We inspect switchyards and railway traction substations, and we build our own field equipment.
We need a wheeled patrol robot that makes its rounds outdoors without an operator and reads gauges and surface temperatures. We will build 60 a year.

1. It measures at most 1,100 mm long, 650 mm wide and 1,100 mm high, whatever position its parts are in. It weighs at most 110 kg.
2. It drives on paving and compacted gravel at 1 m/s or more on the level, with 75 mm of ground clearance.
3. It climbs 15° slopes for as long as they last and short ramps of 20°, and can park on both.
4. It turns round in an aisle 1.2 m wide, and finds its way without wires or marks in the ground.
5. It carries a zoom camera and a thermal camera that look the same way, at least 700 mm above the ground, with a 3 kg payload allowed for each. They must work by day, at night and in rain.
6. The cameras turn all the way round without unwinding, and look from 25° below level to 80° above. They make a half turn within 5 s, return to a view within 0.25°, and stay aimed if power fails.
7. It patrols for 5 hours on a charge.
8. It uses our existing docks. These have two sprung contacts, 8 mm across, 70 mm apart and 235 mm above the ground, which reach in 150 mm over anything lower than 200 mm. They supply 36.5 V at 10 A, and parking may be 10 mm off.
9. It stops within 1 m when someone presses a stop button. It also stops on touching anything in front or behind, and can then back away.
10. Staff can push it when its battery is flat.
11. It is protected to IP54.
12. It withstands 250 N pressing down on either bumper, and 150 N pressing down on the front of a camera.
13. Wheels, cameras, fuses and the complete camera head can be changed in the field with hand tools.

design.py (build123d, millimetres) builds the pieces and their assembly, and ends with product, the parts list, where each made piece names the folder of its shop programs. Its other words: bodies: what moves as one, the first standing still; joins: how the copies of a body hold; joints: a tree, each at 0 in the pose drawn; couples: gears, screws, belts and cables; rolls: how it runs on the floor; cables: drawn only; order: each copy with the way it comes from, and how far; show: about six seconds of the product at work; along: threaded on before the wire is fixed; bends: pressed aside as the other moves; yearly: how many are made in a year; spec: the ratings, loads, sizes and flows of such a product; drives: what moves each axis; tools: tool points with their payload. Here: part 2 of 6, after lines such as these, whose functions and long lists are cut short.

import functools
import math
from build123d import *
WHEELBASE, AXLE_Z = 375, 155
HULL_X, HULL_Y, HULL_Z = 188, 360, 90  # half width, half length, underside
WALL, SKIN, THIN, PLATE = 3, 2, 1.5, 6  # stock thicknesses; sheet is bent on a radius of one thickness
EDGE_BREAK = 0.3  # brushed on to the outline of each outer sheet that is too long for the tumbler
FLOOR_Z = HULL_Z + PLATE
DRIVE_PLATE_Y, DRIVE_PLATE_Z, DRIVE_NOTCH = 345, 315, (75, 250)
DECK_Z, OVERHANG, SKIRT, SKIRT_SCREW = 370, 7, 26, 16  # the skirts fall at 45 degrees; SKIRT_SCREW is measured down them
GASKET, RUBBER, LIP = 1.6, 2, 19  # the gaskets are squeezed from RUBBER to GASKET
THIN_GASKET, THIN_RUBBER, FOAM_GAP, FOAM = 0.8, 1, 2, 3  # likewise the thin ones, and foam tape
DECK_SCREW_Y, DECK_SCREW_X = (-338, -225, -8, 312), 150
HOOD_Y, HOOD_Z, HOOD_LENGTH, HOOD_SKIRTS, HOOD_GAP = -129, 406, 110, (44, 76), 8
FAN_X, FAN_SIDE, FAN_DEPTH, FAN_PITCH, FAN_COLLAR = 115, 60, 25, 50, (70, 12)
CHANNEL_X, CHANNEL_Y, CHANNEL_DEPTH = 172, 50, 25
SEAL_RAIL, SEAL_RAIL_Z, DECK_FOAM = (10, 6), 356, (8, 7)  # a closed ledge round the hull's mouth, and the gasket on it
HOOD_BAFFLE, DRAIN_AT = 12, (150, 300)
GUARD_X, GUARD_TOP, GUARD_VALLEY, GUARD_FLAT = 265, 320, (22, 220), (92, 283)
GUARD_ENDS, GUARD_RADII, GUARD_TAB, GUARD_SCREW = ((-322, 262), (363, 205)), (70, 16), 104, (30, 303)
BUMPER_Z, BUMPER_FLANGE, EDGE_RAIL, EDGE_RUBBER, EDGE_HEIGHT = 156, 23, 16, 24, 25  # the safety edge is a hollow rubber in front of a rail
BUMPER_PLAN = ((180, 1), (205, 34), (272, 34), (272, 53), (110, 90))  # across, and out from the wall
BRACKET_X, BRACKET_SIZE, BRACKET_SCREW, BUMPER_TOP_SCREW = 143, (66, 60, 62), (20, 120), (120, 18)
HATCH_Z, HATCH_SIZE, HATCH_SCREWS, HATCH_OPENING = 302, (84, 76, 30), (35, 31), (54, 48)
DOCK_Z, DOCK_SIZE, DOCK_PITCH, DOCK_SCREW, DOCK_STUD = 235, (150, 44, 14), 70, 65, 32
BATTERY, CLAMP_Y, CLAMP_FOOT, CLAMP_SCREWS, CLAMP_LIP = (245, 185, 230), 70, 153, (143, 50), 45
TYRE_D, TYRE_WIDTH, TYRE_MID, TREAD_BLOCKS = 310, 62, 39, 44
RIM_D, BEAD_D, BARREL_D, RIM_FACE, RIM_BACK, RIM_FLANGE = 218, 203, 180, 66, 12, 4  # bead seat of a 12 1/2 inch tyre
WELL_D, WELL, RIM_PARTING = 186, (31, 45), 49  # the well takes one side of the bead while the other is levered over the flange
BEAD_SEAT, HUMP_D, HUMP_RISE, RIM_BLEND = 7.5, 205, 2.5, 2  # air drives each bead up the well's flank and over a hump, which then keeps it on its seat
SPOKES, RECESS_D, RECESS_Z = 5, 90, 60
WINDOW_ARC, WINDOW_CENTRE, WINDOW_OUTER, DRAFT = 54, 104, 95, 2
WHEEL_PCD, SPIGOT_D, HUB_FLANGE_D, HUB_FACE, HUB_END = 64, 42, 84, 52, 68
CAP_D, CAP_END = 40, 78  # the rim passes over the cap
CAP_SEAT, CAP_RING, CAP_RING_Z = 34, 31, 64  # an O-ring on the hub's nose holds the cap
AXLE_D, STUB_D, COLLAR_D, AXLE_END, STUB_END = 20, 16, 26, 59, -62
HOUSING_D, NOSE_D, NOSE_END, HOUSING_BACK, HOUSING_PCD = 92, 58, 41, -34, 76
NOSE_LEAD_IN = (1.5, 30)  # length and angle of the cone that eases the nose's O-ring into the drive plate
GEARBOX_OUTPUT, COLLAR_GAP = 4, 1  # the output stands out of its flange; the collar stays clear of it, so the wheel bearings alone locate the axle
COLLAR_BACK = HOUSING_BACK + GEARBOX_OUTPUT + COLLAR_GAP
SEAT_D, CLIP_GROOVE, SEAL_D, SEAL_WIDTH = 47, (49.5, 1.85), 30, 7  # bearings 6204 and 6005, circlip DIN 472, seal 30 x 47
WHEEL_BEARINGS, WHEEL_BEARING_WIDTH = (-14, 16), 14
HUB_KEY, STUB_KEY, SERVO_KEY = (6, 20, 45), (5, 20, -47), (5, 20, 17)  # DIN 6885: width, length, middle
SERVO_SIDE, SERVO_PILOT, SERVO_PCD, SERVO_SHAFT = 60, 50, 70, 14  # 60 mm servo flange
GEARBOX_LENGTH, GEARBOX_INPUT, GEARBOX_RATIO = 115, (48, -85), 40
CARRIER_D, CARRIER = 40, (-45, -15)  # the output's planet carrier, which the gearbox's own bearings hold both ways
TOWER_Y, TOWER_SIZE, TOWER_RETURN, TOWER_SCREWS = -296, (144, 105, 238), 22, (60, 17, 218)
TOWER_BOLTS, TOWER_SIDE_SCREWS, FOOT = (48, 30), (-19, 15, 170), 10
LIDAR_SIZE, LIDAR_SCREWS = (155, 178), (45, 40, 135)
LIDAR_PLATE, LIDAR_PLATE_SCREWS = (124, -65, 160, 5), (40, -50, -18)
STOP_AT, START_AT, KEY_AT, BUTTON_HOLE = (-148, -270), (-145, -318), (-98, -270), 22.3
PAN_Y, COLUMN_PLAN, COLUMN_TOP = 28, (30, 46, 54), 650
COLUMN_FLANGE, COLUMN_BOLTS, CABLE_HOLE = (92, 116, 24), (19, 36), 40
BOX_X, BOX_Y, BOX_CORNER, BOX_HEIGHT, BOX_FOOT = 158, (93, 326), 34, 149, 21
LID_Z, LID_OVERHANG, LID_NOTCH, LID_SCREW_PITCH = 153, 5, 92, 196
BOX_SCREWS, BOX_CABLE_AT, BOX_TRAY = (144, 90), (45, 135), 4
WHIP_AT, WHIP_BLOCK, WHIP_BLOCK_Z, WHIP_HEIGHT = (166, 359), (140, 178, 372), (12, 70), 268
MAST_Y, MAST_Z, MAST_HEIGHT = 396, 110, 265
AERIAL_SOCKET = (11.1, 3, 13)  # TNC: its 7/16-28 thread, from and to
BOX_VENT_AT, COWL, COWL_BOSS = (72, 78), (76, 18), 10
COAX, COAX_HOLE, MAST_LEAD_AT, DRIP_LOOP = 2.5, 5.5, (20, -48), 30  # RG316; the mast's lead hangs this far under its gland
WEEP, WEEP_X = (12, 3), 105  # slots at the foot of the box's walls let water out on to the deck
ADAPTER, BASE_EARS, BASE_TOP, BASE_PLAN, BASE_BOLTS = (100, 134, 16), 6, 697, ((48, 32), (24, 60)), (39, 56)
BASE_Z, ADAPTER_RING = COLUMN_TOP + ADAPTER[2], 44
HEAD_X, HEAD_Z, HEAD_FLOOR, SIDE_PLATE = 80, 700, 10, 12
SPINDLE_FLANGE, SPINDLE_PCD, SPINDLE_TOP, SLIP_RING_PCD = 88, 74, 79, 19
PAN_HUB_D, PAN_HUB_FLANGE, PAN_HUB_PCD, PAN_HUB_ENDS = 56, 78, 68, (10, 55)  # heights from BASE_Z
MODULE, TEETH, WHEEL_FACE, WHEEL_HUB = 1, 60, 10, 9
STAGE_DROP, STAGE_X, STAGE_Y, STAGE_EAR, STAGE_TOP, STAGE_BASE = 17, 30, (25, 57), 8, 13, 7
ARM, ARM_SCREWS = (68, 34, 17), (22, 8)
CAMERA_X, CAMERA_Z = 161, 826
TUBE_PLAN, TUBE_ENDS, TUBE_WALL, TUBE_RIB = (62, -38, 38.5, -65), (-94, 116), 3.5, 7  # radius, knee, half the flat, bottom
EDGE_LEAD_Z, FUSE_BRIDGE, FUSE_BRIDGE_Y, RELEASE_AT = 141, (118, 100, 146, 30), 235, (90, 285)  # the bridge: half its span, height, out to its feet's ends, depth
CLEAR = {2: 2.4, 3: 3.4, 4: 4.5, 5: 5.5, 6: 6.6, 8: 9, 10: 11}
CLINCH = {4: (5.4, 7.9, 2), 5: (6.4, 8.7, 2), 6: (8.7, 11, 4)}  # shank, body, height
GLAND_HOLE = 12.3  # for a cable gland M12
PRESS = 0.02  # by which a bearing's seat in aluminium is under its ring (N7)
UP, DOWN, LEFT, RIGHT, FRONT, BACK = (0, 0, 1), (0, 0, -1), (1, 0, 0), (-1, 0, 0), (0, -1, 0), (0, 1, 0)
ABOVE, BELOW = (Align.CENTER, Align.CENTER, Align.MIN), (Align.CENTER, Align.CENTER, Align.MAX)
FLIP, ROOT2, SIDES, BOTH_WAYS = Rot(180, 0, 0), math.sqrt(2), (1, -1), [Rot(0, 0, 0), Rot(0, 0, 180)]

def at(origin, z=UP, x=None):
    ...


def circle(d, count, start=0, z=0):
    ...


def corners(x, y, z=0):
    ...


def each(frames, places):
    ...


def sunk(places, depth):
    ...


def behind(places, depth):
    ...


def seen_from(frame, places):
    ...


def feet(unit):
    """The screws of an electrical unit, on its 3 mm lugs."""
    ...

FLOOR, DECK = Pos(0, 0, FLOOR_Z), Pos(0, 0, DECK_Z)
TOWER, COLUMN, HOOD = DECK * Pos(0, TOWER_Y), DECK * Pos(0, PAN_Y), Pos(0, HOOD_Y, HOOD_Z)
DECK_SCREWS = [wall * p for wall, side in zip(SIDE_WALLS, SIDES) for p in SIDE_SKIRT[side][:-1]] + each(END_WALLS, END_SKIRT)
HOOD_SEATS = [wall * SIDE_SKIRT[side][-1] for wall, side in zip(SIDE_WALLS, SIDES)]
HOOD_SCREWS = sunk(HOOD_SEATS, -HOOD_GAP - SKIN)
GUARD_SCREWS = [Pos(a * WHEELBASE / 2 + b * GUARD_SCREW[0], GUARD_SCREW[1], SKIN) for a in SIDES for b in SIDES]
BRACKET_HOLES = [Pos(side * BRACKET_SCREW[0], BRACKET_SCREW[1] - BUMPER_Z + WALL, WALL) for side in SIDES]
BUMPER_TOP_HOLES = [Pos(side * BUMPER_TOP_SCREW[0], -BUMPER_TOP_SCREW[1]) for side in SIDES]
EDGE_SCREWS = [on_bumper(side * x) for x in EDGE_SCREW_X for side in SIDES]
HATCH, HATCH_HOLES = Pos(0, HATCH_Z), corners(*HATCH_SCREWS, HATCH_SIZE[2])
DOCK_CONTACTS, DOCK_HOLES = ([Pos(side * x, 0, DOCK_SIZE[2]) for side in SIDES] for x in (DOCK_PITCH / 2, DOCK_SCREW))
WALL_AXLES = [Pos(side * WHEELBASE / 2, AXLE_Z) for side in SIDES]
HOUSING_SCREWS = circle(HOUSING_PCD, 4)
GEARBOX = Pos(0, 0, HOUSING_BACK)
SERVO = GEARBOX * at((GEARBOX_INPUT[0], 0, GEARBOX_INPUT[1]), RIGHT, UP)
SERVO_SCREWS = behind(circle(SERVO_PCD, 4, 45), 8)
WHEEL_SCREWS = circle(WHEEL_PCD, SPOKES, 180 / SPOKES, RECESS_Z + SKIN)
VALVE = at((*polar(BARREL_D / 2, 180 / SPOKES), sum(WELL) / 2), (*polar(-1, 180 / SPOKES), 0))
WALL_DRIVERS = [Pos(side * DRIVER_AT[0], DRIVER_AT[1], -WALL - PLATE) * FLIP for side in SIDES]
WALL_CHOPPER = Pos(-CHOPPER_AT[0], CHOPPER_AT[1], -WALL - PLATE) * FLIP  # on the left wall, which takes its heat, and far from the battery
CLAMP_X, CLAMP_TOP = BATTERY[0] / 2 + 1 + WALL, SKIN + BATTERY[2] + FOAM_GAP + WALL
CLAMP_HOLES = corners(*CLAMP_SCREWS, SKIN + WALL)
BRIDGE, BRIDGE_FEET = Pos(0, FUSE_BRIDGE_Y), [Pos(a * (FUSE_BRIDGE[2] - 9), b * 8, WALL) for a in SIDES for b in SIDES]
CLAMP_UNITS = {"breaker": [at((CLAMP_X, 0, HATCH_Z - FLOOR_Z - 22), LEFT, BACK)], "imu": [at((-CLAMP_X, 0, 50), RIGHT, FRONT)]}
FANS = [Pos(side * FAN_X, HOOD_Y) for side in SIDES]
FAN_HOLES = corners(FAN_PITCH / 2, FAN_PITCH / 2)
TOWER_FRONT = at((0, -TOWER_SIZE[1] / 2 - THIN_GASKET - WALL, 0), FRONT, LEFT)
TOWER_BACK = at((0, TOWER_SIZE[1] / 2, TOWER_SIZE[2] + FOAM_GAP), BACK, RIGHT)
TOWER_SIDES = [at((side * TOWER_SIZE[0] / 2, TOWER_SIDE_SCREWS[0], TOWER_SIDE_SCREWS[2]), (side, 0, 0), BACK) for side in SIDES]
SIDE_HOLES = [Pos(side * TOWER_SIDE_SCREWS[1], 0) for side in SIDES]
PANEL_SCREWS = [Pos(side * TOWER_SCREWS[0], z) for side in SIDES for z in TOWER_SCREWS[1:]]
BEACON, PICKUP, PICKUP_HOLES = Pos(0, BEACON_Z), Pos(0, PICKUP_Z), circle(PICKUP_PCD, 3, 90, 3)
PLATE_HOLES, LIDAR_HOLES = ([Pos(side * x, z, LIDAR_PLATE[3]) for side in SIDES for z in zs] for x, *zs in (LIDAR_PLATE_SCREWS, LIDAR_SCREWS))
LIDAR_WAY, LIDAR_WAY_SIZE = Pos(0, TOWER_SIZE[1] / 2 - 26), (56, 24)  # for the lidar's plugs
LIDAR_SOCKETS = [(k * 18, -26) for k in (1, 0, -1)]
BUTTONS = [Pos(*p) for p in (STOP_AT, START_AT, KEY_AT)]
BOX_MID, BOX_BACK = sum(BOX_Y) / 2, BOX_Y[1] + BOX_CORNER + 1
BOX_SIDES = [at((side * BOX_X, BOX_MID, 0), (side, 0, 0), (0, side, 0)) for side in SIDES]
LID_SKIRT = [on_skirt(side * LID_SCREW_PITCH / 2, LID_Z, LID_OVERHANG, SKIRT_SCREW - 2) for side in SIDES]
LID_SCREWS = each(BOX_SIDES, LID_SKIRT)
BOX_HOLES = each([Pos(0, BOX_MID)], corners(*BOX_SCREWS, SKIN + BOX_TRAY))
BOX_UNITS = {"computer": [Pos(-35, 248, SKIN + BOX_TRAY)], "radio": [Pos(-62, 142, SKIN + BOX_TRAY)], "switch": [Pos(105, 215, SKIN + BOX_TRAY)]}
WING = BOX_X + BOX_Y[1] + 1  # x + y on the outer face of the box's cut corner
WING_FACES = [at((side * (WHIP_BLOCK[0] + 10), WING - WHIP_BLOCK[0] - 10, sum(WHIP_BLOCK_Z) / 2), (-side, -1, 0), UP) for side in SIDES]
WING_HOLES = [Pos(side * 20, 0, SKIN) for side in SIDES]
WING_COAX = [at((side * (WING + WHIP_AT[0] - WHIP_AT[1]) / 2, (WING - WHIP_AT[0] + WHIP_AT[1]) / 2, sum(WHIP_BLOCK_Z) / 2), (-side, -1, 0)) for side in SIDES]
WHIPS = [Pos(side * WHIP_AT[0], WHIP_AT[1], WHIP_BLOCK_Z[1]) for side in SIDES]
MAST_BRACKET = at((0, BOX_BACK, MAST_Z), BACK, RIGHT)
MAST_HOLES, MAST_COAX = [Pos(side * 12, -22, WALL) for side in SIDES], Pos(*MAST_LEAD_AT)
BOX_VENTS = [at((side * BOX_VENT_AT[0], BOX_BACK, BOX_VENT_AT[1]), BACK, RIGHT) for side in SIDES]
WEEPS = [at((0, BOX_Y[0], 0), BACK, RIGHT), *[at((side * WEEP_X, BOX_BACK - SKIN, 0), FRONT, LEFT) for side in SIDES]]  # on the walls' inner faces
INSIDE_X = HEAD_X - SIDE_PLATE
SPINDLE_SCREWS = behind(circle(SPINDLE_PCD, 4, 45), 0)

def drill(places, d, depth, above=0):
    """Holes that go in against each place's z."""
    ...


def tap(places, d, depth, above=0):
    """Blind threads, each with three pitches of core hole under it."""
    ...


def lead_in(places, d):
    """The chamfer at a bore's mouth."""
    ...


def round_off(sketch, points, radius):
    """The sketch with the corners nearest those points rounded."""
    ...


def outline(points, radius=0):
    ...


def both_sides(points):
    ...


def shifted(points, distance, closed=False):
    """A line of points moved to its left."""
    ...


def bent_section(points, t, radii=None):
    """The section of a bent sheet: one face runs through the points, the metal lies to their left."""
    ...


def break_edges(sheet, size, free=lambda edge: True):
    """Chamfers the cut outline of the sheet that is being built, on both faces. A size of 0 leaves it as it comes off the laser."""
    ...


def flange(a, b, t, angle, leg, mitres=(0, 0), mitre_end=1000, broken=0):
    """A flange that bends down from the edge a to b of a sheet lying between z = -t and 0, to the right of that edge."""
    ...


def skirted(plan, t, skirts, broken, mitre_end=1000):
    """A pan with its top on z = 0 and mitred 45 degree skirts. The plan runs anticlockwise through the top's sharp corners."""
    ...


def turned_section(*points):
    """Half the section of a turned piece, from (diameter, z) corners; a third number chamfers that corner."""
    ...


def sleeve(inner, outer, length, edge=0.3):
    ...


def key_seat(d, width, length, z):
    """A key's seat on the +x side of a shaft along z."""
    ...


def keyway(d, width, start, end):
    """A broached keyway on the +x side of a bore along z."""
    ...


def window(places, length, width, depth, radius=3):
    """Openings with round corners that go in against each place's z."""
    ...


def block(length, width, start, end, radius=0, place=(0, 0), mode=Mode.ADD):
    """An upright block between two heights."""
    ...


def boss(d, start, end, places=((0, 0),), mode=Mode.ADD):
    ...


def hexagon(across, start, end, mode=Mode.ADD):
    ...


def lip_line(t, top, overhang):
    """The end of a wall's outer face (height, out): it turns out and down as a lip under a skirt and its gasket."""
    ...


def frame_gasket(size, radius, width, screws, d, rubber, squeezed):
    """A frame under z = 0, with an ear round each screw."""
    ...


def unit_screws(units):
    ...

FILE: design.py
def make_deck_seal():  # one closed frame, inside the lips and their screws
    length, width, band = 2 * (HULL_X - WALL - 1), 2 * (HULL_Y - WALL - 1), DECK_FOAM[0]
    with BuildPart() as seal:
        block(length, width, 0, DECK_FOAM[1], 2)
        block(length - 2 * band, width - 2 * band, 0, DECK_FOAM[1], mode=Mode.SUBTRACT)
    return seal.part


def make_fuse_bridge():  # holds the fuse block up behind the service hatch
    half, height, foot, depth = FUSE_BRIDGE
    with BuildPart() as bridge:
        extrude(Plane.XZ * bent_section(both_sides([(foot, WALL), (half, WALL), (half, height)]), WALL), amount=depth / 2, both=True)
        drill(BRIDGE_FEET, CLEAR[4], WALL)
        drill(sunk(feet("bus"), 3 - height), 3, WALL)
    return bridge.part


def make_drive_plate():  # stiffens the side wall and centres the bearing housings
    edge = both_sides([(DRIVE_PLATE_Y, FLOOR_Z), (DRIVE_PLATE_Y, DRIVE_PLATE_Z), (DRIVE_NOTCH[0], DRIVE_PLATE_Z), DRIVE_NOTCH])
    length, angle = NOSE_LEAD_IN
    with BuildPart() as plate:
        extrude(round_off(outline(edge), edge[1:-1], 10), amount=-PLATE)
        drill(WALL_AXLES, NOSE_D, PLATE)
        with Locations(*sunk(WALL_AXLES, PLATE)):
            Cone(NOSE_D / 2 + length * math.tan(math.radians(angle)), NOSE_D / 2, length, align=ABOVE, mode=Mode.SUBTRACT)
        drill(each(WALL_AXLES, HOUSING_SCREWS), CLEAR[8], PLATE)
        drill(sunk(GUARD_SCREWS, SKIN), 5, PLATE)
        drill(sunk(seen_from(Pos(0, 0, -WALL), each(WALL_DRIVERS, feet("driver")) + each([WALL_CHOPPER], feet("chopper"))), 3), 4, PLATE)
    return plate.part


def gasket_strip(length, holes, d):
    """A strip that lies on a lip, with its screws on y = 0."""
    with BuildPart() as strip:
        block(length, 17, -(GASKET + RUBBER) / 2, (RUBBER - GASKET) / 2, place=(0, 1))
        drill([Pos(x, 0) for x in holes], CLEAR[d], RUBBER, RUBBER)
    return strip.part


def make_side_gasket():
    return gasket_strip(2 * HULL_Y, (*DECK_SCREW_Y, HOOD_Y), 5)


def make_end_gasket():
    return gasket_strip(2 * (HULL_X - WALL), (DECK_SCREW_X, -DECK_SCREW_X), 5)


def make_lid_gasket():
    return gasket_strip(BOX_Y[1] - BOX_Y[0], (LID_SCREW_PITCH / 2, -LID_SCREW_PITCH / 2), 4)


def fan_slots(fans, depth):
    """A finger guard over each fan"""
    for k in range(-2, 3):
        window(each(fans, [Pos(0, 10 * k)]), (52, 48, 34)[abs(k)], 7, depth)


def make_deck(broken=EDGE_BREAK):
    x, y = HULL_X + OVERHANG, HULL_Y + OVERHANG
    with BuildPart() as deck:
        add(skirted([(x, -y), (x, y), (-x, y), (-x, -y)], WALL, [SKIRT] * 4, broken))
        drill(seen_from(DECK, DECK_SCREWS + HOOD_SEATS), CLEAR[5], WALL + 0.1, 0.1)
        drill(BUTTONS, BUTTON_HOLE, WALL)
        drill([Pos(0, TOWER_Y), Pos(0, PAN_Y), Pos(*BOX_CABLE_AT)], CABLE_HOLE, WALL)
        drill(each([Pos(0, TOWER_Y)], corners(*TOWER_BOLTS)), CLEAR[6], WALL)
        drill(each([Pos(0, PAN_Y)], corners(*COLUMN_BOLTS)), CLEAR[8], WALL)
        drill(sunk(BOX_HOLES, SKIN + BOX_TRAY), CLINCH[4][0], WALL)
        drill(each(FANS, FAN_HOLES), CLEAR[4], WALL)
        fan_slots(FANS, WALL)
    return deck.part


def make_fan_collar():  # keeps the rain that runs over the deck out of the fan's slots
    side, height = FAN_COLLAR
    with BuildPart() as collar:
        block(side, side, 0, height, 2 * SKIN)
        block(side - 2 * SKIN, side - 2 * SKIN, 0, height, SKIN, mode=Mode.SUBTRACT)
    return collar.part


def make_filter():
    with BuildPart() as mat:
        block(FAN_COLLAR[0] - 2 * SKIN + 1, FAN_COLLAR[0] - 2 * SKIN + 1, 2.2, FAN_COLLAR[1], SKIN + 0.5)
    return mat.part


def channel(bolts, d):
    with BuildPart() as member:
        extrude(Plane.YZ * bent_section([(CHANNEL_Y, -CHANNEL_DEPTH), (CHANNEL_Y, 0), (-CHANNEL_Y, 0), (-CHANNEL_Y, -CHANNEL_DEPTH)], WALL), amount=CHANNEL_X, both=True)
        drill(corners(*bolts), CLEAR[d], WALL)
        drill([Pos(0, 0)], CABLE_HOLE, WALL)
    return member.part


def make_column_channel():
    return channel(COLUMN_BOLTS, 8)


def make_tower_channel():
    with BuildPart() as member:
        add(channel(TOWER_BOLTS, 6))
        block(CHANNEL_X, 3 * CHANNEL_Y, -2 * CHANNEL_DEPTH, 1, place=(KEY_AT[0] + 24 - CHANNEL_X / 2, 0), mode=Mode.SUBTRACT)  # ends short of the buttons
    return member.part


def make_vent_hood(broken=EDGE_BREAK):
    x, y = HULL_X + OVERHANG + DECK_Z + (HOOD_GAP + SKIN) * ROOT2 - HOOD_Z, HOOD_LENGTH / 2
    with BuildPart() as hood:
        add(skirted([(x, -y), (x, y), (-x, y), (-x, -y)], SKIN, [HOOD_SKIRTS[1], HOOD_SKIRTS[0]] * 2, broken, HOOD_SKIRTS[0]))
        drill(seen_from(HOOD, HOOD_SCREWS), CLEAR[5], SKIN + 0.1, 0.1)
    return hood.part


def make_hood_baffle():  # parts the intake from the exhaust; its foot is squeezed on the deck
    top, drop = HOOD_LENGTH / 2 - SKIN * math.tan(math.radians(22.5)), HOOD_Z - DECK_Z
    edge = both_sides([(top + drop - 6, -drop - 1), (top + drop - 6, 4 - drop), (top, -SKIN)])
    with BuildPart() as baffle:
        extrude(round_off(outline(edge), edge[2:4], SKIN), amount=HOOD_BAFFLE, dir=UP)
    return baffle.part


def make_left_guard(broken=EDGE_BREAK):
    (low_y, low_z), (near, far), (big, small) = GUARD_VALLEY, GUARD_FLAT, GUARD_RADII
    line = [GUARD_ENDS[0], (-far, GUARD_TOP), (-near, GUARD_TOP), (-low_y, low_z), (low_y, low_z), (near, GUARD_TOP), (far, GUARD_TOP), GUARD_ENDS[1]]
    with BuildPart() as guard:
        extrude(Pos(0, 0, 0.5) * bent_section(line[::-1], SKIN, [big, big, small, small, big, big]), amount=GUARD_X - HULL_X - 0.5, dir=UP)
        for side in SIDES:  # a tab under each crown
            crown = at((side * WHEELBASE / 2, GUARD_TOP, 2 * SKIN), BACK, RIGHT)
            with Locations(crown):
                Box(GUARD_TAB + 2 * SKIN, 4 * SKIN, 3 * SKIN, align=(Align.CENTER, Align.MAX, Align.CENTER), mode=Mode.SUBTRACT)
            add(crown * flange((-GUARD_TAB / 2, 0), (GUARD_TAB / 2, 0), SKIN, 90, 21))
        drill(GUARD_SCREWS, CLEAR[5], SKIN)
        break_edges(guard, broken)
    return guard.part


def make_right_guard(broken=EDGE_BREAK):
    return mirror(make_left_guard(broken), Plane.YZ)


def bumper_front():
    return [(x, -y) for x, y in both_sides(BUMPER_PLAN)[3:7]][::-1]


def make_bumper_plate(broken=EDGE_BREAK):
    front = shifted(bumper_front(), 2 * WALL)
    back = [(x, -y) for x, y in BUMPER_PLAN[:3]]
    back[2] = (front[-1][0], back[2][1])
    with BuildPart() as plate:
        extrude(outline([*front, *back[::-1], *[(-x, y) for x, y in back]]), amount=-WALL)
        for a, b in zip(front, front[1:]):
            add(flange(a, b, WALL, 90, BUMPER_FLANGE - 2 * WALL))
        drill([at((0, -BUMPER_PLAN[-1][1], EDGE_LEAD_Z - BUMPER_Z), FRONT)], 5.5, WALL)  # for the edge's lead
        drill(BUMPER_TOP_HOLES, CLEAR[5], WALL)
        drill(sunk(EDGE_SCREWS, -WALL), CLEAR[3], WALL + 0.1, 0.1)
        break_edges(plate, broken)
    return plate.part


def make_bumper_wing():  # closes the underside of the plate's end, and makes a channel of it
    inside = shifted(bumper_front(), WALL)
    with BuildPart() as wing:
        with BuildSketch():
            add(outline([*[(x, -y) for x, y in BUMPER_PLAN[:3]], (BUMPER_PLAN[2][0], -BUMPER_PLAN[-1][1]), (BUMPER_PLAN[0][0], -BUMPER_PLAN[-1][1])]))
            add(outline([*inside, (inside[-1][0], 0), (inside[0][0], 0)]), mode=Mode.INTERSECT)
        extrude(amount=WALL / 2, both=True)
    return wing.part


def make_edge_rail():  # the slot that holds the rubber's foot is left out
    back = bumper_front()
    with BuildPart() as rail:
        extrude(Pos(0, 0, -BUMPER_FLANGE) * outline([*back, *shifted(back, -EDGE_RAIL)[::-1]]), amount=EDGE_HEIGHT, dir=UP)
        chamfer(rail.edges().group_by(Axis.Z)[-1], 0.5)
        drill(EDGE_SCREWS, 3, 4, 0.1)
    return rail.part


def make_safety_edge():  # its switching chamber and overtravel chamber are drawn solid
    back = shifted(bumper_front(), -EDGE_RAIL)
    nose = shifted(back, -EDGE_RUBBER)
    with BuildPart() as edge:
        extrude(Pos(0, 0, -BUMPER_FLANGE) * round_off(outline([*back, *nose[::-1]]), nose[1:3], 60), amount=EDGE_HEIGHT, dir=UP)
        level = lambda: edge.edges().filter_by(lambda e: e.bounding_box().size.Z < 0.1)
        out = lambda e: Wire.make_polygon([(x, y, e.center().Z) for x, y in back], close=False).distance_to(e.center())
        fillet(level().filter_by(lambda e: out(e) > EDGE_RUBBER - 2), 9)
        fillet(level().filter_by(lambda e: out(e) < 0.1), 2)
    return edge.part


def make_bumper_bracket():
    width, drop, reach = BRACKET_SIZE
    with BuildPart() as bracket:
        extrude(Plane.YZ * bent_section([(-drop, 0), (0, 0), (0, reach)], WALL), amount=width / 2, both=True)
        drill(BRACKET_HOLES, CLEAR[6], WALL)
        drill([at((side * (BRACKET_X - BUMPER_TOP_SCREW[0]), 0, BUMPER_TOP_SCREW[1]), BACK) for side in SIDES], CLINCH[5][0], WALL)
    return bracket.part


def make_bumper_gusset():  # x runs out from the wall
    _, drop, reach = BRACKET_SIZE
    with BuildPart() as gusset:
        extrude(outline([(WALL, -WALL - 5), (WALL, 2 - drop), (WALL + 5, 2 - drop), (reach - 2, -WALL - 5), (reach - 2, -WALL), (WALL + 5, -WALL)]), amount=WALL)
    return gusset.part


def make_breaker_cover():
    length, width, height = HATCH_SIZE
    with BuildPart() as cover:
        block(length, width, THIN_GASKET, height, 5)
        fillet(cover.edges().group_by(Axis.Z)[-1], 2)
        block(length - 6, width - 6, 0, height - 3, 2, mode=Mode.SUBTRACT)
        boss(12, THIN_GASKET, height - 2, sunk(HATCH_HOLES, height))
        drill(HATCH_HOLES, CLEAR[4], height)
    return cover.part


def make_dock_block():
    with BuildPart() as insulator:
        block(*DOCK_SIZE[:2], 0, DOCK_SIZE[2], 8)
        drill(DOCK_CONTACTS, 8.2, DOCK_SIZE[2])
        drill(DOCK_CONTACTS, 13, GASKET)  # for an O-ring
        drill(DOCK_HOLES, CLEAR[5], DOCK_SIZE[2])
    return insulator.part


def make_dock_contact():
    with BuildPart() as contact:
        revolve(turned_section((0, 10), (34, 10, 2), (34, 0, 0.5), (8, 0), (8, -DOCK_STUD, 0.8), (0, -DOCK_STUD)), Axis.Z)
    return contact.part


def make_battery_tray():
    y = BATTERY[1] / 2 + 0.5 + SKIN
    with BuildPart() as tray:
        extrude(Plane.YZ * bent_section([(-y, 25), (-y, 0), (y, 0), (y, 25)], SKIN), amount=CLAMP_FOOT, both=True)
        drill(CLAMP_HOLES, CLEAR[6], 2 * WALL)
    return tray.part


def make_battery_clamp():  # one on each side, with the threads for breaker and inertial unit
    line = [(CLAMP_FOOT, SKIN + WALL), (CLAMP_X, SKIN + WALL), (CLAMP_X, CLAMP_TOP), (CLAMP_X - CLAMP_LIP, CLAMP_TOP)]
    with BuildPart() as clamp:
        extrude(Plane.XZ * bent_section(line, WALL), amount=CLAMP_Y, both=True)
        drill(CLAMP_HOLES[:2], CLEAR[6], WALL)
        drill(sunk(each(BOTH_WAYS, unit_screws(CLAMP_UNITS)), 3), 3, WALL)
    return clamp.part


# ================================================================ wheel drive
def make_bearing_housing():
    face, clip = -WALL - PLATE, WHEEL_BEARINGS[1] + WHEEL_BEARING_WIDTH
    nose, groove, seat = NOSE_D - 0.05, face + 1.6, SEAT_D - PRESS
    with BuildPart() as housing:
        revolve(turned_section(
            (SERVO_PILOT, HOUSING_BACK, 0.5), (HOUSING_D, HOUSING_BACK, 1), (HOUSING_D, face, 1), (nose, face),
            (nose, groove), (nose - 3, groove), (nose - 3, groove + 2.8), (nose, groove + 2.8), (nose, NOSE_END, 1),
            (seat, NOSE_END, 1), (seat, clip + CLIP_GROOVE[1]), (CLIP_GROOVE[0], clip + CLIP_GROOVE[1]), (CLIP_GROOVE[0], clip), (seat, clip),
            (seat, WHEEL_BEARINGS[0]), (40, WHEEL_BEARINGS[0]), (40, HOUSING_BACK + 4), (SERVO_PILOT, HOUSING_BACK + 4)), Axis.Z)
        drill(sunk(HOUSING_SCREWS, -face), 8, face - HOUSING_BACK)
        tap(each([GEARBOX], sunk(SERVO_SCREWS, 8)), 5, 10)
    return housing.part


def make_axle():
    with BuildPart() as axle:
        revolve(turned_section((0, STUB_END), (STUB_D - 0.02, STUB_END, 1), (STUB_D - 0.02, COLLAR_BACK), (COLLAR_D, COLLAR_BACK, 0.5), (COLLAR_D, WHEEL_BEARINGS[0], 0.5),
                               (AXLE_D, WHEEL_BEARINGS[0]), (AXLE_D, AXLE_END, 1), (0, AXLE_END)), Axis.Z)
        key_seat(AXLE_D, *HUB_KEY)
        key_seat(STUB_D, *STUB_KEY)
        tap([Pos(0, 0, AXLE_END)], 8, 15)
    return axle.part


WHEEL_SPACER = WHEEL_BEARINGS[1] - WHEEL_BEARINGS[0] - WHEEL_BEARING_WIDTH


def make_axle_spacer():  # between the inner rings
    return sleeve(AXLE_D + 0.2, COLLAR_D, WHEEL_SPACER)


def make_housing_spacer():  # between the outer rings
    return sleeve(41, SEAT_D - 0.2, WHEEL_SPACER)


def make_hub():
    start, back = WHEEL_BEARINGS[1] + WHEEL_BEARING_WIDTH, NOSE_END + 2
    with BuildPart() as hub:
        revolve(turned_section((AXLE_D + 0.02, start, 0.5), (28.4, start), (SEAL_D, start + 3), (SEAL_D, back), (HUB_FLANGE_D, back, 1), (HUB_FLANGE_D, HUB_FACE, 1), (SPIGOT_D - 0.04, HUB_FACE),
                               (SPIGOT_D - 0.04, RECESS_Z, 0.8), (CAP_SEAT, RECESS_Z), (CAP_SEAT, CAP_RING_Z - 1.4), (CAP_RING, CAP_RING_Z - 1.4), (CAP_RING, CAP_RING_Z + 1.4), (CAP_SEAT, CAP_RING_Z + 1.4),
                               (CAP_SEAT, HUB_END, 0.8), (26, HUB_END, 0.5), (26, AXLE_END + 1), (AXLE_D + 0.02, AXLE_END + 1)), Axis.Z)
        keyway(AXLE_D, HUB_KEY[0], start, AXLE_END + 1)
        drill(sunk(WHEEL_SCREWS, RECESS_Z + SKIN - HUB_FACE), 6, HUB_FACE - back)
    return hub.part


def rim_windows(low, high):
    """The five cast openings between the spokes, widening toward the face."""
    def opening(z):
        grow = (z - RIM_FACE) * math.tan(math.radians(DRAFT))
        with BuildSketch(Plane.XY.offset(z)) as lens:
            Circle(WINDOW_OUTER + grow)
            with Locations((WINDOW_CENTRE, 0)):
                Circle(WINDOW_ARC + grow, mode=Mode.INTERSECT)
            fillet([v for v in lens.vertices() if abs(v.Y) > 10], 4 + grow)
        return lens.sketch
    one = Solid.make_loft([opening(z).wire() for z in (low, high)])
    one = one.fillet(2, one.edges().group_by(Axis.Z)[0])
    return [one.rotate(Axis.Z, (k + 0.5) * 360 / SPOKES) for k in range(SPOKES)]


RIM_BEDS = [[(RIM_D, z), (BEAD_D, z), (BEAD_D, z + way * BEAD_SEAT), (HUMP_D, z + way * (BEAD_SEAT + HUMP_RISE)), (WELL_D, root)]
            for z, way, root in ((RIM_BACK + RIM_FLANGE, 1, WELL[0]), (RIM_FACE - RIM_FLANGE, -1, WELL[1]))]  # from each flange's lip over seat and hump into the well


def make_rim():
    inner, outer = RIM_BEDS
    with BuildPart() as rim:
        revolve(turned_section(
            (SPIGOT_D, HUB_FACE, 0.5), (BARREL_D, HUB_FACE, 1), (BARREL_D, RIM_BACK, 1), (RIM_D, RIM_BACK, 1), *inner, *outer[::-1],
            (RIM_D, RIM_FACE, 1.5), (RECESS_D, RIM_FACE, 1), (RECESS_D, RECESS_Z), (SPIGOT_D, RECESS_Z)), Axis.Z)
        fillet([edge for edge in rim.edges().filter_by(GeomType.CIRCLE) if (round(2 * edge.radius, 1), round(edge.arc_center.Z, 1)) in inner + outer], RIM_BLEND)
        add(rim_windows(RIM_PARTING, RIM_FACE + 1), mode=Mode.SUBTRACT)
        drill(WHEEL_SCREWS, CLEAR[6], 2 * SKIN + RECESS_Z - HUB_FACE)
        drill([VALVE], 8.3, 4, 1)
    return rim.part


def make_wheel_ring():  # spreads the screws' load on the casting
    with BuildPart() as ring:
        boss(RECESS_D - 1, 0, SKIN)
        boss(SPIGOT_D + 1, 0, SKIN, mode=Mode.SUBTRACT)
        drill(sunk(WHEEL_SCREWS, RECESS_Z), CLEAR[6], SKIN)
    return ring.part


def make_hub_cap():
    height, groove = CAP_END - RECESS_Z, CAP_D - 2.4  # a blade in the groove prises it off
    with BuildPart() as cap:
        revolve(turned_section((0, height), (CAP_D, height, 1.5), (CAP_D, 6), (groove, 6), (groove, 4), (CAP_D, 4), (CAP_D, 0), (CAP_SEAT + 0.2, 0, 0.8), (CAP_SEAT + 0.2, height - 3), (0, height - 3)), Axis.Z)
    return cap.part


def make_tyre():
    r, w, bead, seat = TYRE_D / 2, TYRE_WIDTH / 2, BEAD_D / 2 - 2.2, (RIM_FACE - RIM_BACK) / 2 - RIM_FLANGE  # the beads' rubber is squeezed on their seats
    with BuildPart() as tyre:
        with BuildSketch(Plane.XZ):
            with BuildLine():
                Polyline((RIM_D / 2 + 0.5, seat), (bead, seat), (bead, seat - 7), (RIM_D / 2 + 3, seat - 6))
                ThreePointArc((RIM_D / 2 + 3, seat - 6), (r - 28, w - 5), (r - 12, w - 13))
                ThreePointArc((r - 12, w - 13), (r - 8, 0), (r - 12, 13 - w))
                ThreePointArc((r - 12, 13 - w), (r - 28, 5 - w), (RIM_D / 2 + 3, 6 - seat))
                Polyline((RIM_D / 2 + 3, 6 - seat), (bead, 7 - seat), (bead, -seat), (RIM_D / 2 + 0.5, -seat), (RIM_D / 2 + 1, -seat - 3))
                ThreePointArc((RIM_D / 2 + 1, -seat - 3), (r - 27, -w), (r - 7, 7 - w))
                ThreePointArc((r - 7, 7 - w), (r, 0), (r - 7, w - 7))
                ThreePointArc((r - 7, w - 7), (r - 27, w), (RIM_D / 2 + 1, seat + 3))
                Line((RIM_D / 2 + 1, seat + 3), (RIM_D / 2 + 0.5, seat))
            make_face()
            with Locations((r, 7), (r, -7)):
                Rectangle(7, 3, mode=Mode.SUBTRACT)  # two grooves run round the tread
        revolve(axis=Axis.Z)
        with Locations(*[Rot(0, 0, (k + (side > 0) / 2 + 0.25) * 360 / TREAD_BLOCKS) * Pos(r - 3, 0, side * 21) * Rot(0, -side * 32, 0) * Rot(side * 22, 0, 0) for k in range(TREAD_BLOCKS) for side in SIDES]):
            Box(7, 4, 27, mode=Mode.SUBTRACT)  # shoulder blocks
    return tyre.part


def make_valve():
    with BuildPart() as valve:
        revolve(turned_section((0, -6), (13, -6), (13, -3), (8.3, -3), (8.3, 0.4), (11, 0.4), (8, 8), (8, 18, 1), (0, 18)), Axis.Z)
    return valve.part


def servo_flutes(start, end):
    """Room for the flange's screws and their key."""
    for place in circle(SERVO_PCD + 10, 4, 45):
        boss(20, start, end, [place], Mode.SUBTRACT)


def make_gearbox():
    top, mid = GEARBOX_INPUT
    with BuildPart() as case:
        block(SERVO_SIDE, SERVO_SIDE, -GEARBOX_LENGTH, mid + SERVO_SIDE / 2)
        servo_flutes(-GEARBOX_LENGTH, -8)
        boss(SERVO_SIDE - 1, mid, -8)
        block(SERVO_SIDE + 2, SERVO_SIDE + 2, -8, 0, 5)
        boss(SERVO_PILOT - 0.02, 0, 3)
        block(top - SERVO_SIDE / 2, SERVO_SIDE, -GEARBOX_LENGTH, mid + SERVO_SIDE / 2, place=(top / 2 + SERVO_SIDE / 4, 0))
        drill(SERVO_SCREWS, CLEAR[5], 8)
        drill([Pos(0, 0, 3)], 30.2, 104)
        boss(CARRIER_D + 0.2, CARRIER[0] - 0.1, CARRIER[1] + 0.1, mode=Mode.SUBTRACT)
        pad = seen_from(GEARBOX, [SERVO])
        drill(behind(pad, 0), SERVO_PILOT, 3.2)
        drill(behind(pad, 0), 24.2, top - 15.5)
        drill(each(pad, sunk(SERVO_SCREWS, 8)), 5, 10)
    return case.part


def make_gearbox_output():  # hollow and keyed
    with BuildPart() as output:
        boss(30, -100.5, GEARBOX_OUTPUT)
        boss(CARRIER_D, *CARRIER)
        drill([Pos(0, 0, GEARBOX_OUTPUT)], STUB_D, 35)
        keyway(STUB_D, STUB_KEY[0], GEARBOX_OUTPUT - 35, GEARBOX_OUTPUT)
    return output.part


def make_gearbox_input():  # hollow and keyed
    with BuildPart() as pinion:
        boss(24, 3.3, GEARBOX_INPUT[0] - 15.7)
        boss(SERVO_SHAFT, 3.3, 30, mode=Mode.SUBTRACT)
        keyway(SERVO_SHAFT, SERVO_KEY[0], 3.3, 30)
    return pinion.part


def servo_section(start, end):
    with BuildPart() as section:
        block(SERVO_SIDE, SERVO_SIDE, start, end)
        servo_flutes(start, end)
    return section.part


def make_wheel_motor():
    with BuildPart() as stator:
        add(servo_section(-76, -8))
        block(SERVO_SIDE, SERVO_SIDE, -8, 0, 4)
        boss(SERVO_PILOT - 0.02, 0, 3)
        drill(SERVO_SCREWS, CLEAR[5], 8)
        drill([Pos(0, 0, 3)], SERVO_SHAFT + 0.2, 13)
        block(14, 22, -70, -50, 2, (SERVO_SIDE / 2 + 6, 0))  # power socket
    return stator.part


def make_wheel_motor_shaft():
    with BuildPart() as shaft:
        revolve(turned_section((0, -9.8), (SERVO_SHAFT, -9.8), (SERVO_SHAFT, 30, 0.5), (0, 30)), Axis.Z)
        key_seat(SERVO_SHAFT, *SERVO_KEY)
    return shaft.part


def make_wheel_brake():
    return servo_section(-108, -76)


def make_wheel_encoder():
    with BuildPart() as cap:
        boss(54, -128, -108)
        fillet(cap.edges().group_by(Axis.Z)[0], 4)
        block(18, 16, -124, -111, 2, (SERVO_SIDE / 2, 0))  # signal socket
    return cap.part


# ================================================================ tower, column and rear box
def make_tower_shell():
    x, y, height = TOWER_SIZE[0] / 2, TOWER_SIZE[1] / 2, TOWER_SIZE[2]
    with BuildPart() as shell:
        extrude(bent_section(both_sides([(x - TOWER_RETURN, -y), (x, -y), (x, y)]), SKIN), amount=height, dir=UP)
        drill(sunk(each([TOWER_FRONT], PANEL_SCREWS), WALL + THIN_GASKET), CLINCH[4][0], SKIN)
        drill(each(TOWER_SIDES, SIDE_HOLES), CLEAR[4], SKIN)
        drill(sunk(each([TOWER_BACK], PLATE_HOLES), LIDAR_PLATE[3]), CLINCH[6][0], SKIN)
    return shell.part


def rounded_plan(length, width, radius):
    with BuildSketch() as plan:
        RectangleRounded(length, width, radius)
    return plan.sketch


def bolting_plate(plan, bolts, d):
    with BuildPart() as plate:
        extrude(plan, amount=FOOT)
        drill(corners(*bolts, FOOT), d, FOOT)
        drill([Pos(0, 0, FOOT)], CABLE_HOLE, FOOT)
    return plate.part

def foot_gasket(plan, bolts, d):
    """A frame under a foot; its ears hold the washers that the bolts clamp."""
    with BuildPart() as gasket:
        with BuildSketch(Plane.XY.offset(GASKET / 2)):
            add(plan)
            offset(amount=-8, mode=Mode.SUBTRACT)
            with Locations(*corners(*bolts)):
                Circle(d + 9)
                Circle(d + 0.1, mode=Mode.SUBTRACT)
            add(offset(plan, -0.5, mode=Mode.PRIVATE), mode=Mode.INTERSECT)
        extrude(amount=RUBBER / 2, both=True)
    return gasket.part


def tower_plan(tongue=True):
    """The inside of the shell; the tongue reaches between its returns to the panel's gasket."""
    with BuildSketch() as plan:
        RectangleRounded(TOWER_SIZE[0] - 2 * SKIN, TOWER_SIZE[1] - 2 * SKIN, 3)
        if tongue:
            Rectangle(TOWER_SIZE[0] - 2 * TOWER_RETURN - 0.6, TOWER_SIZE[1] / 2, align=(Align.CENTER, Align.MAX))
    return plan.sketch


def make_tower_foot():
    return bolting_plate(tower_plan(), TOWER_BOLTS, 6)


def make_tower_gasket():
    return foot_gasket(tower_plan(False), TOWER_BOLTS, 6)


PANEL_MIDDLE = Pos(0, TOWER_SIZE[2] / 2 + 1, -WALL)


def make_panel_gasket():
    return frame_gasket((TOWER_SIZE[0] - 4 * SKIN, TOWER_SIZE[2] - 2), 3, 7, seen_from(PANEL_MIDDLE, PANEL_SCREWS), CLEAR[4], THIN_RUBBER, THIN_GASKET)


def make_tower_top():
    with BuildPart() as top:
        extrude(tower_plan(), amount=-WALL)
        window([LIDAR_WAY], *LIDAR_WAY_SIZE, WALL, 8)
    return top.part


def foam_tape(plan):
    """Tape that is stuck on z = 0."""
    with BuildPart() as tape:
        extrude(plan, amount=FOAM, dir=UP)
    return tape.part


def make_lidar_foam():
    with BuildSketch() as plan:
        RectangleRounded(LIDAR_WAY_SIZE[0] + 12, LIDAR_WAY_SIZE[1] + 12, 14)
        RectangleRounded(*LIDAR_WAY_SIZE, 8, mode=Mode.SUBTRACT)
    return foam_tape(plan.sketch)


def make_battery_foam():
    return foam_tape(rounded_plan(30, 2 * CLAMP_Y - 10, 1))


def make_tower_panel():
    with BuildPart() as panel:
        block(TOWER_SIZE[0], TOWER_SIZE[2] - 1, -WALL, 0, 4, (0, TOWER_SIZE[2] / 2))
        drill(PANEL_SCREWS, CLEAR[4], WALL)
        drill([BEACON], BUTTON_HOLE, WALL)
        drill([PICKUP], 12, WALL)
        drill(sunk(each([PICKUP], PICKUP_HOLES), 3), 3, WALL)
    return panel.part


def make_lidar_plate():
    width, low, high, t = LIDAR_PLATE
    with BuildPart() as plate:
        block(width, high - low, 0, t, 6, (0, (low + high) / 2))
        drill(PLATE_HOLES + LIDAR_HOLES, CLEAR[6], t)
    return plate.part


def lidar_side(points, radius=0):
    """A cut across the lidar, from (forward, up) corners."""
    with BuildPart() as prism:
        extrude(Plane.YZ * outline([(-y, z) for y, z in points], radius), amount=LIDAR_SIZE[0], both=True)
    return prism.part


def lidar_plan(d, start, end):
    with BuildPart() as body:
        boss(d, start, end, [(0, -LIDAR_SIZE[0] / 2)])
        block(d, LIDAR_SIZE[0] / 2, start, end, place=(0, -LIDAR_SIZE[0] / 4))
    return body.part


LIDAR_SEAM, LIDAR_OPENING = [(50, 0), (35, LIDAR_SIZE[1])], [(56, 68), (200, 68), (200, 169), (43, 169)]
LIDAR_DISPLAY, LIDAR_DISPLAY_SIZE = at((0, -146, 19.25), (0, -7, -8), LEFT), (52, 13, 2)
LIDAR_HOOD_D, LIDAR_TOP_RECESSES = LIDAR_SIZE[0] - 12, ((70, 1), (6, 2.5))  # the round field on its top, and the mark of the mirror's axis
LIDAR_HOOD_SCREWS = [Pos(0, -LIDAR_SIZE[0] / 2) * Rot(0, 0, side * angle) * at((0, -LIDAR_HOOD_D / 2, z), FRONT) for side in SIDES for angle in (37, 85) for z in (80, 157)]


def make_lidar_body():
    width, height = LIDAR_SIZE
    with BuildPart() as body:
        add(lidar_plan(width, 0, height))
        fillet(body.edges().group_by(Axis.Z)[-1].filter_by(lambda e: e.center().Y < -1), 4)
        add(lidar_side([*LIDAR_SEAM, (148, height), (156, 68), (156, 28), (140, 14), (112, 5)]), mode=Mode.INTERSECT)
        add(lidar_side(LIDAR_OPENING, 20), mode=Mode.SUBTRACT)
        window([LIDAR_DISPLAY], *LIDAR_DISPLAY_SIZE, 4)
        for d, depth in LIDAR_TOP_RECESSES:
            drill([Pos(0, -width / 2, height)], d, depth)
    return body.part


def make_lidar_display():  # the status window under the chin, with the cap of its service socket
    length, width, t = LIDAR_DISPLAY_SIZE
    with BuildPart() as display:
        block(length, width, -t, -0.5, 4)
        boss(11, -0.5, 3, [(length / 2 - 9, 0)])
    return display.part


def make_lidar_back():
    width, height = LIDAR_SIZE
    with BuildPart() as back:
        add(lidar_side([(0, 0), *LIDAR_SEAM, (0, height)]))
        block(width, width * 2, 0, height, mode=Mode.INTERSECT)
        for side in SIDES:  # pockets of the side fixings
            for z in (52, 128):
                extrude(Plane.YZ.offset(side * width / 2) * outline([(-5, z - 10), (-30, z - 5), (-30, z + 2), (-5, z + 10)], 2), amount=3, both=True, mode=Mode.SUBTRACT)
                drill([at((side * (width / 2 - 3), -14, z), (side, 0, 0))], 6, 9)
        drill(sunk(each([at((0, 0, 0), BACK, RIGHT)], LIDAR_HOLES), LIDAR_PLATE[3]), 6, 9)
        boss(14, -14, 0, LIDAR_SOCKETS)  # power, field output and network plugs
    return back.part


def make_lidar_hood():
    with BuildPart() as hood:
        add(lidar_plan(LIDAR_HOOD_D, 60, LIDAR_SIZE[1]))
        add(lidar_side(LIDAR_OPENING, 20), mode=Mode.INTERSECT)
        add(lidar_side([(62, 91), (200, 91), (200, 146), (56, 146)], 12), mode=Mode.SUBTRACT)
        drill(LIDAR_HOOD_SCREWS, 7, 3, 1)  # the recesses of its screws
    return hood.part


def make_lidar_window():
    with BuildPart() as cone:
        with Locations((0, -LIDAR_SIZE[0] / 2, 91)):
            Cone(62, 51, 55, align=ABOVE)
        add(lidar_side([(62, 91), (200, 91), (200, 146), (56, 146)], 12), mode=Mode.INTERSECT)
    return cone.part


def column_line():
    flat, wide, long = COLUMN_PLAN
    return [(0, -long), (flat, -long), (wide, 0), (flat, long), (0, long)]


COLUMN_HEIGHT = COLUMN_TOP - DECK_Z - FOOT


def make_column_half():
    with BuildPart() as half:
        extrude(bent_section(column_line(), WALL), amount=COLUMN_HEIGHT, dir=UP)
    return half.part


def column_plan():
    return outline(both_sides(shifted(column_line(), WALL)[1:4]), 3)


def make_column_foot():
    return bolting_plate(column_plan(), COLUMN_BOLTS, 8)


def make_column_gasket():
    return foot_gasket(column_plan(), COLUMN_BOLTS, 8)


def make_column_flange():
    return bolting_plate(rounded_plan(*COLUMN_FLANGE), COLUMN_BOLTS, 8)


def make_box_side():
    with BuildPart() as side:
        extrude(Plane.YZ * bent_section([*lip_line(SKIN, LID_Z, LID_OVERHANG), (0, 0), (0, -BOX_FOOT)], SKIN), amount=(BOX_Y[1] - BOX_Y[0]) / 2, both=True)
        drill(sunk(LID_SKIRT, SKIN + GASKET), CLINCH[4][0], SKIN + 0.1, 0.1)
        drill(seen_from(BOX_SIDES[0], BOX_HOLES[:2]), CLEAR[4], SKIN + BOX_TRAY + 1)
    return side.part


def make_box_front(broken=EDGE_BREAK):
    with BuildPart() as front:
        block(2 * BOX_X, BOX_HEIGHT, 0, SKIN, place=(0, BOX_HEIGHT / 2))
        window([Pos(0, 0, SKIN)], WEEP[0], 2 * WEEP[1], SKIN, 1)
        break_edges(front, broken)
    return front.part


BOX_REAR_LINE = both_sides([(BOX_X - 0.5, WING - BOX_X + 0.5), (WING - BOX_BACK, BOX_BACK)])


def make_front_foam():
    return foam_tape(rounded_plan(2 * BOX_X, 6, 1))


def make_rear_foam():
    return foam_tape(bent_section(shifted(BOX_REAR_LINE, -1), 6, [3, 3]))


def make_box_rear(broken=EDGE_BREAK):
    with BuildPart() as rear:
        extrude(bent_section(BOX_REAR_LINE, SKIN), amount=BOX_HEIGHT, dir=UP)
        drill(each(WING_FACES, WING_HOLES), CLEAR[4], SKIN + 0.1, 0.1)
        drill(sunk(WING_COAX, -SKIN), COAX_HOLE, SKIN + 0.1, 0.1)
        drill(sunk(each([MAST_BRACKET], MAST_HOLES), WALL), CLINCH[4][0], SKIN)
        drill([MAST_BRACKET * MAST_COAX], GLAND_HOLE, SKIN)
        window(WEEPS[1:], WEEP[0], 2 * WEEP[1], SKIN, 1)
        drill(each(BOX_VENTS, FAN_HOLES), CLEAR[4], SKIN)
        fan_slots(BOX_VENTS, SKIN)
        break_edges(rear, broken, lambda edge: edge.center().Z > WEEP[1] + 1 and edge.center().Y > BOX_Y[1] + 1)  # its foot and its ends' inner edges are welded
    return rear.part


def make_box_cowl():  # keeps the rain off a fan's slots, and opens downward
    side, depth = COWL
    with BuildPart() as cowl:
        block(side, side, 0, depth, 6)
        fillet(cowl.edges().group_by(Axis.Z)[-1], 2)
        block(side - 2 * WALL, side + 20, 0, depth - WALL, 3, (0, -WALL - 10), Mode.SUBTRACT)
        boss(COWL_BOSS, 0, depth - 1, FAN_HOLES)
        drill(sunk(FAN_HOLES, -depth), CLEAR[4], depth)
    return cowl.part


def make_cowl_gasket():
    with BuildPart() as gasket:
        with BuildSketch(Plane.XY.offset(THIN_GASKET / 2)):
            RectangleRounded(COWL[0], COWL[0], 6)
            Circle((FAN_SIDE - 3) / 2, mode=Mode.SUBTRACT)
            with Locations(*FAN_HOLES):
                Circle(CLEAR[4] / 2, mode=Mode.SUBTRACT)
        extrude(amount=THIN_RUBBER / 2, both=True)
    return gasket.part


def make_weep_filter():  # stuck on by its upper half; keeps dust, spray and insects out of the slot
    with BuildPart() as mat:
        block(2 * WEEP[0], 4 * WEEP[1], 0, FOAM, place=(0, 2 * WEEP[1]))
    return mat.part


def make_box_filter():  # pinched between the cowl's bosses
    with BuildPart() as mat:
        boss(round(FAN_PITCH * ROOT2 - COWL_BOSS + 1), 0, 5)
    return mat.part


def make_box_lid(broken=EDGE_BREAK):
    x, front, back = BOX_X + LID_OVERHANG, BOX_Y[0] - 4, BOX_BACK + 4
    wing = WING + 7
    with BuildPart() as lid:
        add(skirted(both_sides([(x, front), (x, wing - x), (wing - back, back)]), SKIN, [SKIRT - 2] * 6, broken))
        block(LID_NOTCH, 40, -30, 1, 2, (0, front - 18), Mode.SUBTRACT)  # the skirt leaves room for the column
        drill(seen_from(Pos(0, 0, LID_Z), LID_SCREWS), CLEAR[4], SKIN + 0.1, 0.1)
    return lid.part


def make_box_tray():
    with BuildPart() as tray:
        block(2 * BOX_X - 12, BOX_Y[1] - BOX_Y[0] - 12, SKIN, SKIN + BOX_TRAY, 6, (0, BOX_MID))
        drill(BOX_HOLES, CLEAR[4], BOX_TRAY)
        drill(sunk(unit_screws(BOX_UNITS), 3), 4, BOX_TRAY)
        drill([Pos(*BOX_CABLE_AT, SKIN + BOX_TRAY)], CABLE_HOLE + 2, BOX_TRAY)
    return tray.part


def make_left_whip_block():
    inner, outer, back = WHIP_BLOCK
    plan = [(WING - BOX_Y[1], BOX_Y[1]), (outer, BOX_Y[1]), (outer, back), (inner, back), (inner, WING - inner)]
    with BuildPart() as holder:
        extrude(Pos(0, 0, WHIP_BLOCK_Z[0]) * round_off(outline(plan), plan[1:4], 2), amount=WHIP_BLOCK_Z[1] - WHIP_BLOCK_Z[0])
        tap(sunk(each(WING_FACES[:1], WING_HOLES), SKIN), 4, 10, 0.1)
        drill(WHIPS[:1], 10, 12)
        drill(WHIPS[:1], 8.5, 36)
        drill(WING_COAX[:1], 7, 28, 0.1)  # for the coaxial lead
    return holder.part


def make_right_whip_block():
    return mirror(make_left_whip_block(), Plane.YZ)


def make_mast_bracket():
    with BuildPart() as bracket:
        extrude(Plane.YZ * bent_section([(-32, 0), (0, 0), (0, MAST_Y - BOX_BACK + 14)], WALL), amount=20, both=True)
        drill(MAST_HOLES, CLEAR[4], WALL)
        drill([at((0, 0, MAST_Y - BOX_BACK), BACK)], 10.5, WALL)
    return bracket.part


def make_aerial_socket():  # its lead is fast in its stud
    thread, start, end = AERIAL_SOCKET
    with BuildPart() as socket:
        boss(10, -10, 0)
        hexagon(16, 0, start)
        boss(thread, start, end)
    return socket.part


def aerial_foot():
    """The coupling of an aerial, as (diameter, z) corners."""
    thread, start, end = AERIAL_SOCKET
    return [(0, end + 1), (thread, end + 1), (thread, start)]


def make_whip_base():
    with BuildPart() as base:
        revolve(turned_section(*aerial_foot(), (19, AERIAL_SOCKET[1]), (19, 26, 1), (15, 26), (15, 30), (0, 30)), Axis.Z)
    return base.part


def make_whip():
    coils = [p for z in (112, 192) for p in ((2, z), (4.5, z), (4.5, z + 14), (2, z + 14))]
    with BuildPart() as whip:
        revolve(turned_section((0, 30), (16, 30), (11, 55), (4, 56), (4, 80), (2, 80), *coils, (2, WHIP_HEIGHT - 10), (4, WHIP_HEIGHT - 10), (4, WHIP_HEIGHT), (0, WHIP_HEIGHT)), Axis.Z)
    return whip.part


def make_mast():
    with BuildPart() as mast:
        revolve(turned_section(*aerial_foot(), (18, AERIAL_SOCKET[1]), (16, 30), (8, 78), (4, 80), (4, MAST_HEIGHT, 1), (0, MAST_HEIGHT)), Axis.Z)
    return mast.part


# ================================================================ pan-tilt head
def make_adapter():
    length, width, t = ADAPTER
    with BuildPart() as plate:
        block(length, width, -t, 0, 4)
        drill(corners(*BASE_BOLTS), 8, t)
        drill(corners(*COLUMN_BOLTS), CLEAR[8], t)
        drill(corners(*COLUMN_BOLTS), 15, 9)
        drill([Pos(0, 0)], CABLE_HOLE, t)
        drill([Pos(0, 0), Pos(0, 0, -t) * FLIP], ADAPTER_RING + 4, GASKET)
        lead_in([Pos(0, 0, -GASKET)], CABLE_HOLE)
    return plate.part


def make_pan_base():
    height = BASE_TOP - BASE_Z
    with BuildPart() as base:
        block(*ADAPTER[:2], 0, BASE_EARS, 4)
        extrude(outline(both_sides([*[(x, -y) for x, y in BASE_PLAN[::-1]], *BASE_PLAN]), 6), amount=height)
        drill(corners(*BASE_BOLTS, BASE_EARS), CLEAR[8], BASE_EARS)
        boss(SPINDLE_FLANGE, 0, BASE_EARS, mode=Mode.SUBTRACT)  # centres the spindle
        lead_in([FLIP], SPINDLE_FLANGE)
        boss(PAN_HUB_D + 4, 0, height, mode=Mode.SUBTRACT)
        boss(PAN_HUB_FLANGE + 4, height - 5, height, mode=Mode.SUBTRACT)
        tap(sunk(SPINDLE_SCREWS, BASE_EARS), 5, 11)
        drill([at((0, BASE_PLAN[1][1], BASE_EARS + 2.5), BACK)], 4.2, BASE_PLAN[1][1] - PAN_HUB_D / 2)  # drains the well under the seal
    return base.part


PAN_KEY_Z = HEAD_Z + HEAD_FLOOR + STAGE_DROP - BASE_Z - 2
TILT_KEY_X, ARM_KEY_X = INSIDE_X - STAGE_DROP + 2, CAMERA_X - TUBE_PLAN[0] - ARM[2] / 2 - 1
SPINDLE_NUT_Z = PAN_KEY_Z + 2 + WHEEL_FACE / 2 + 5
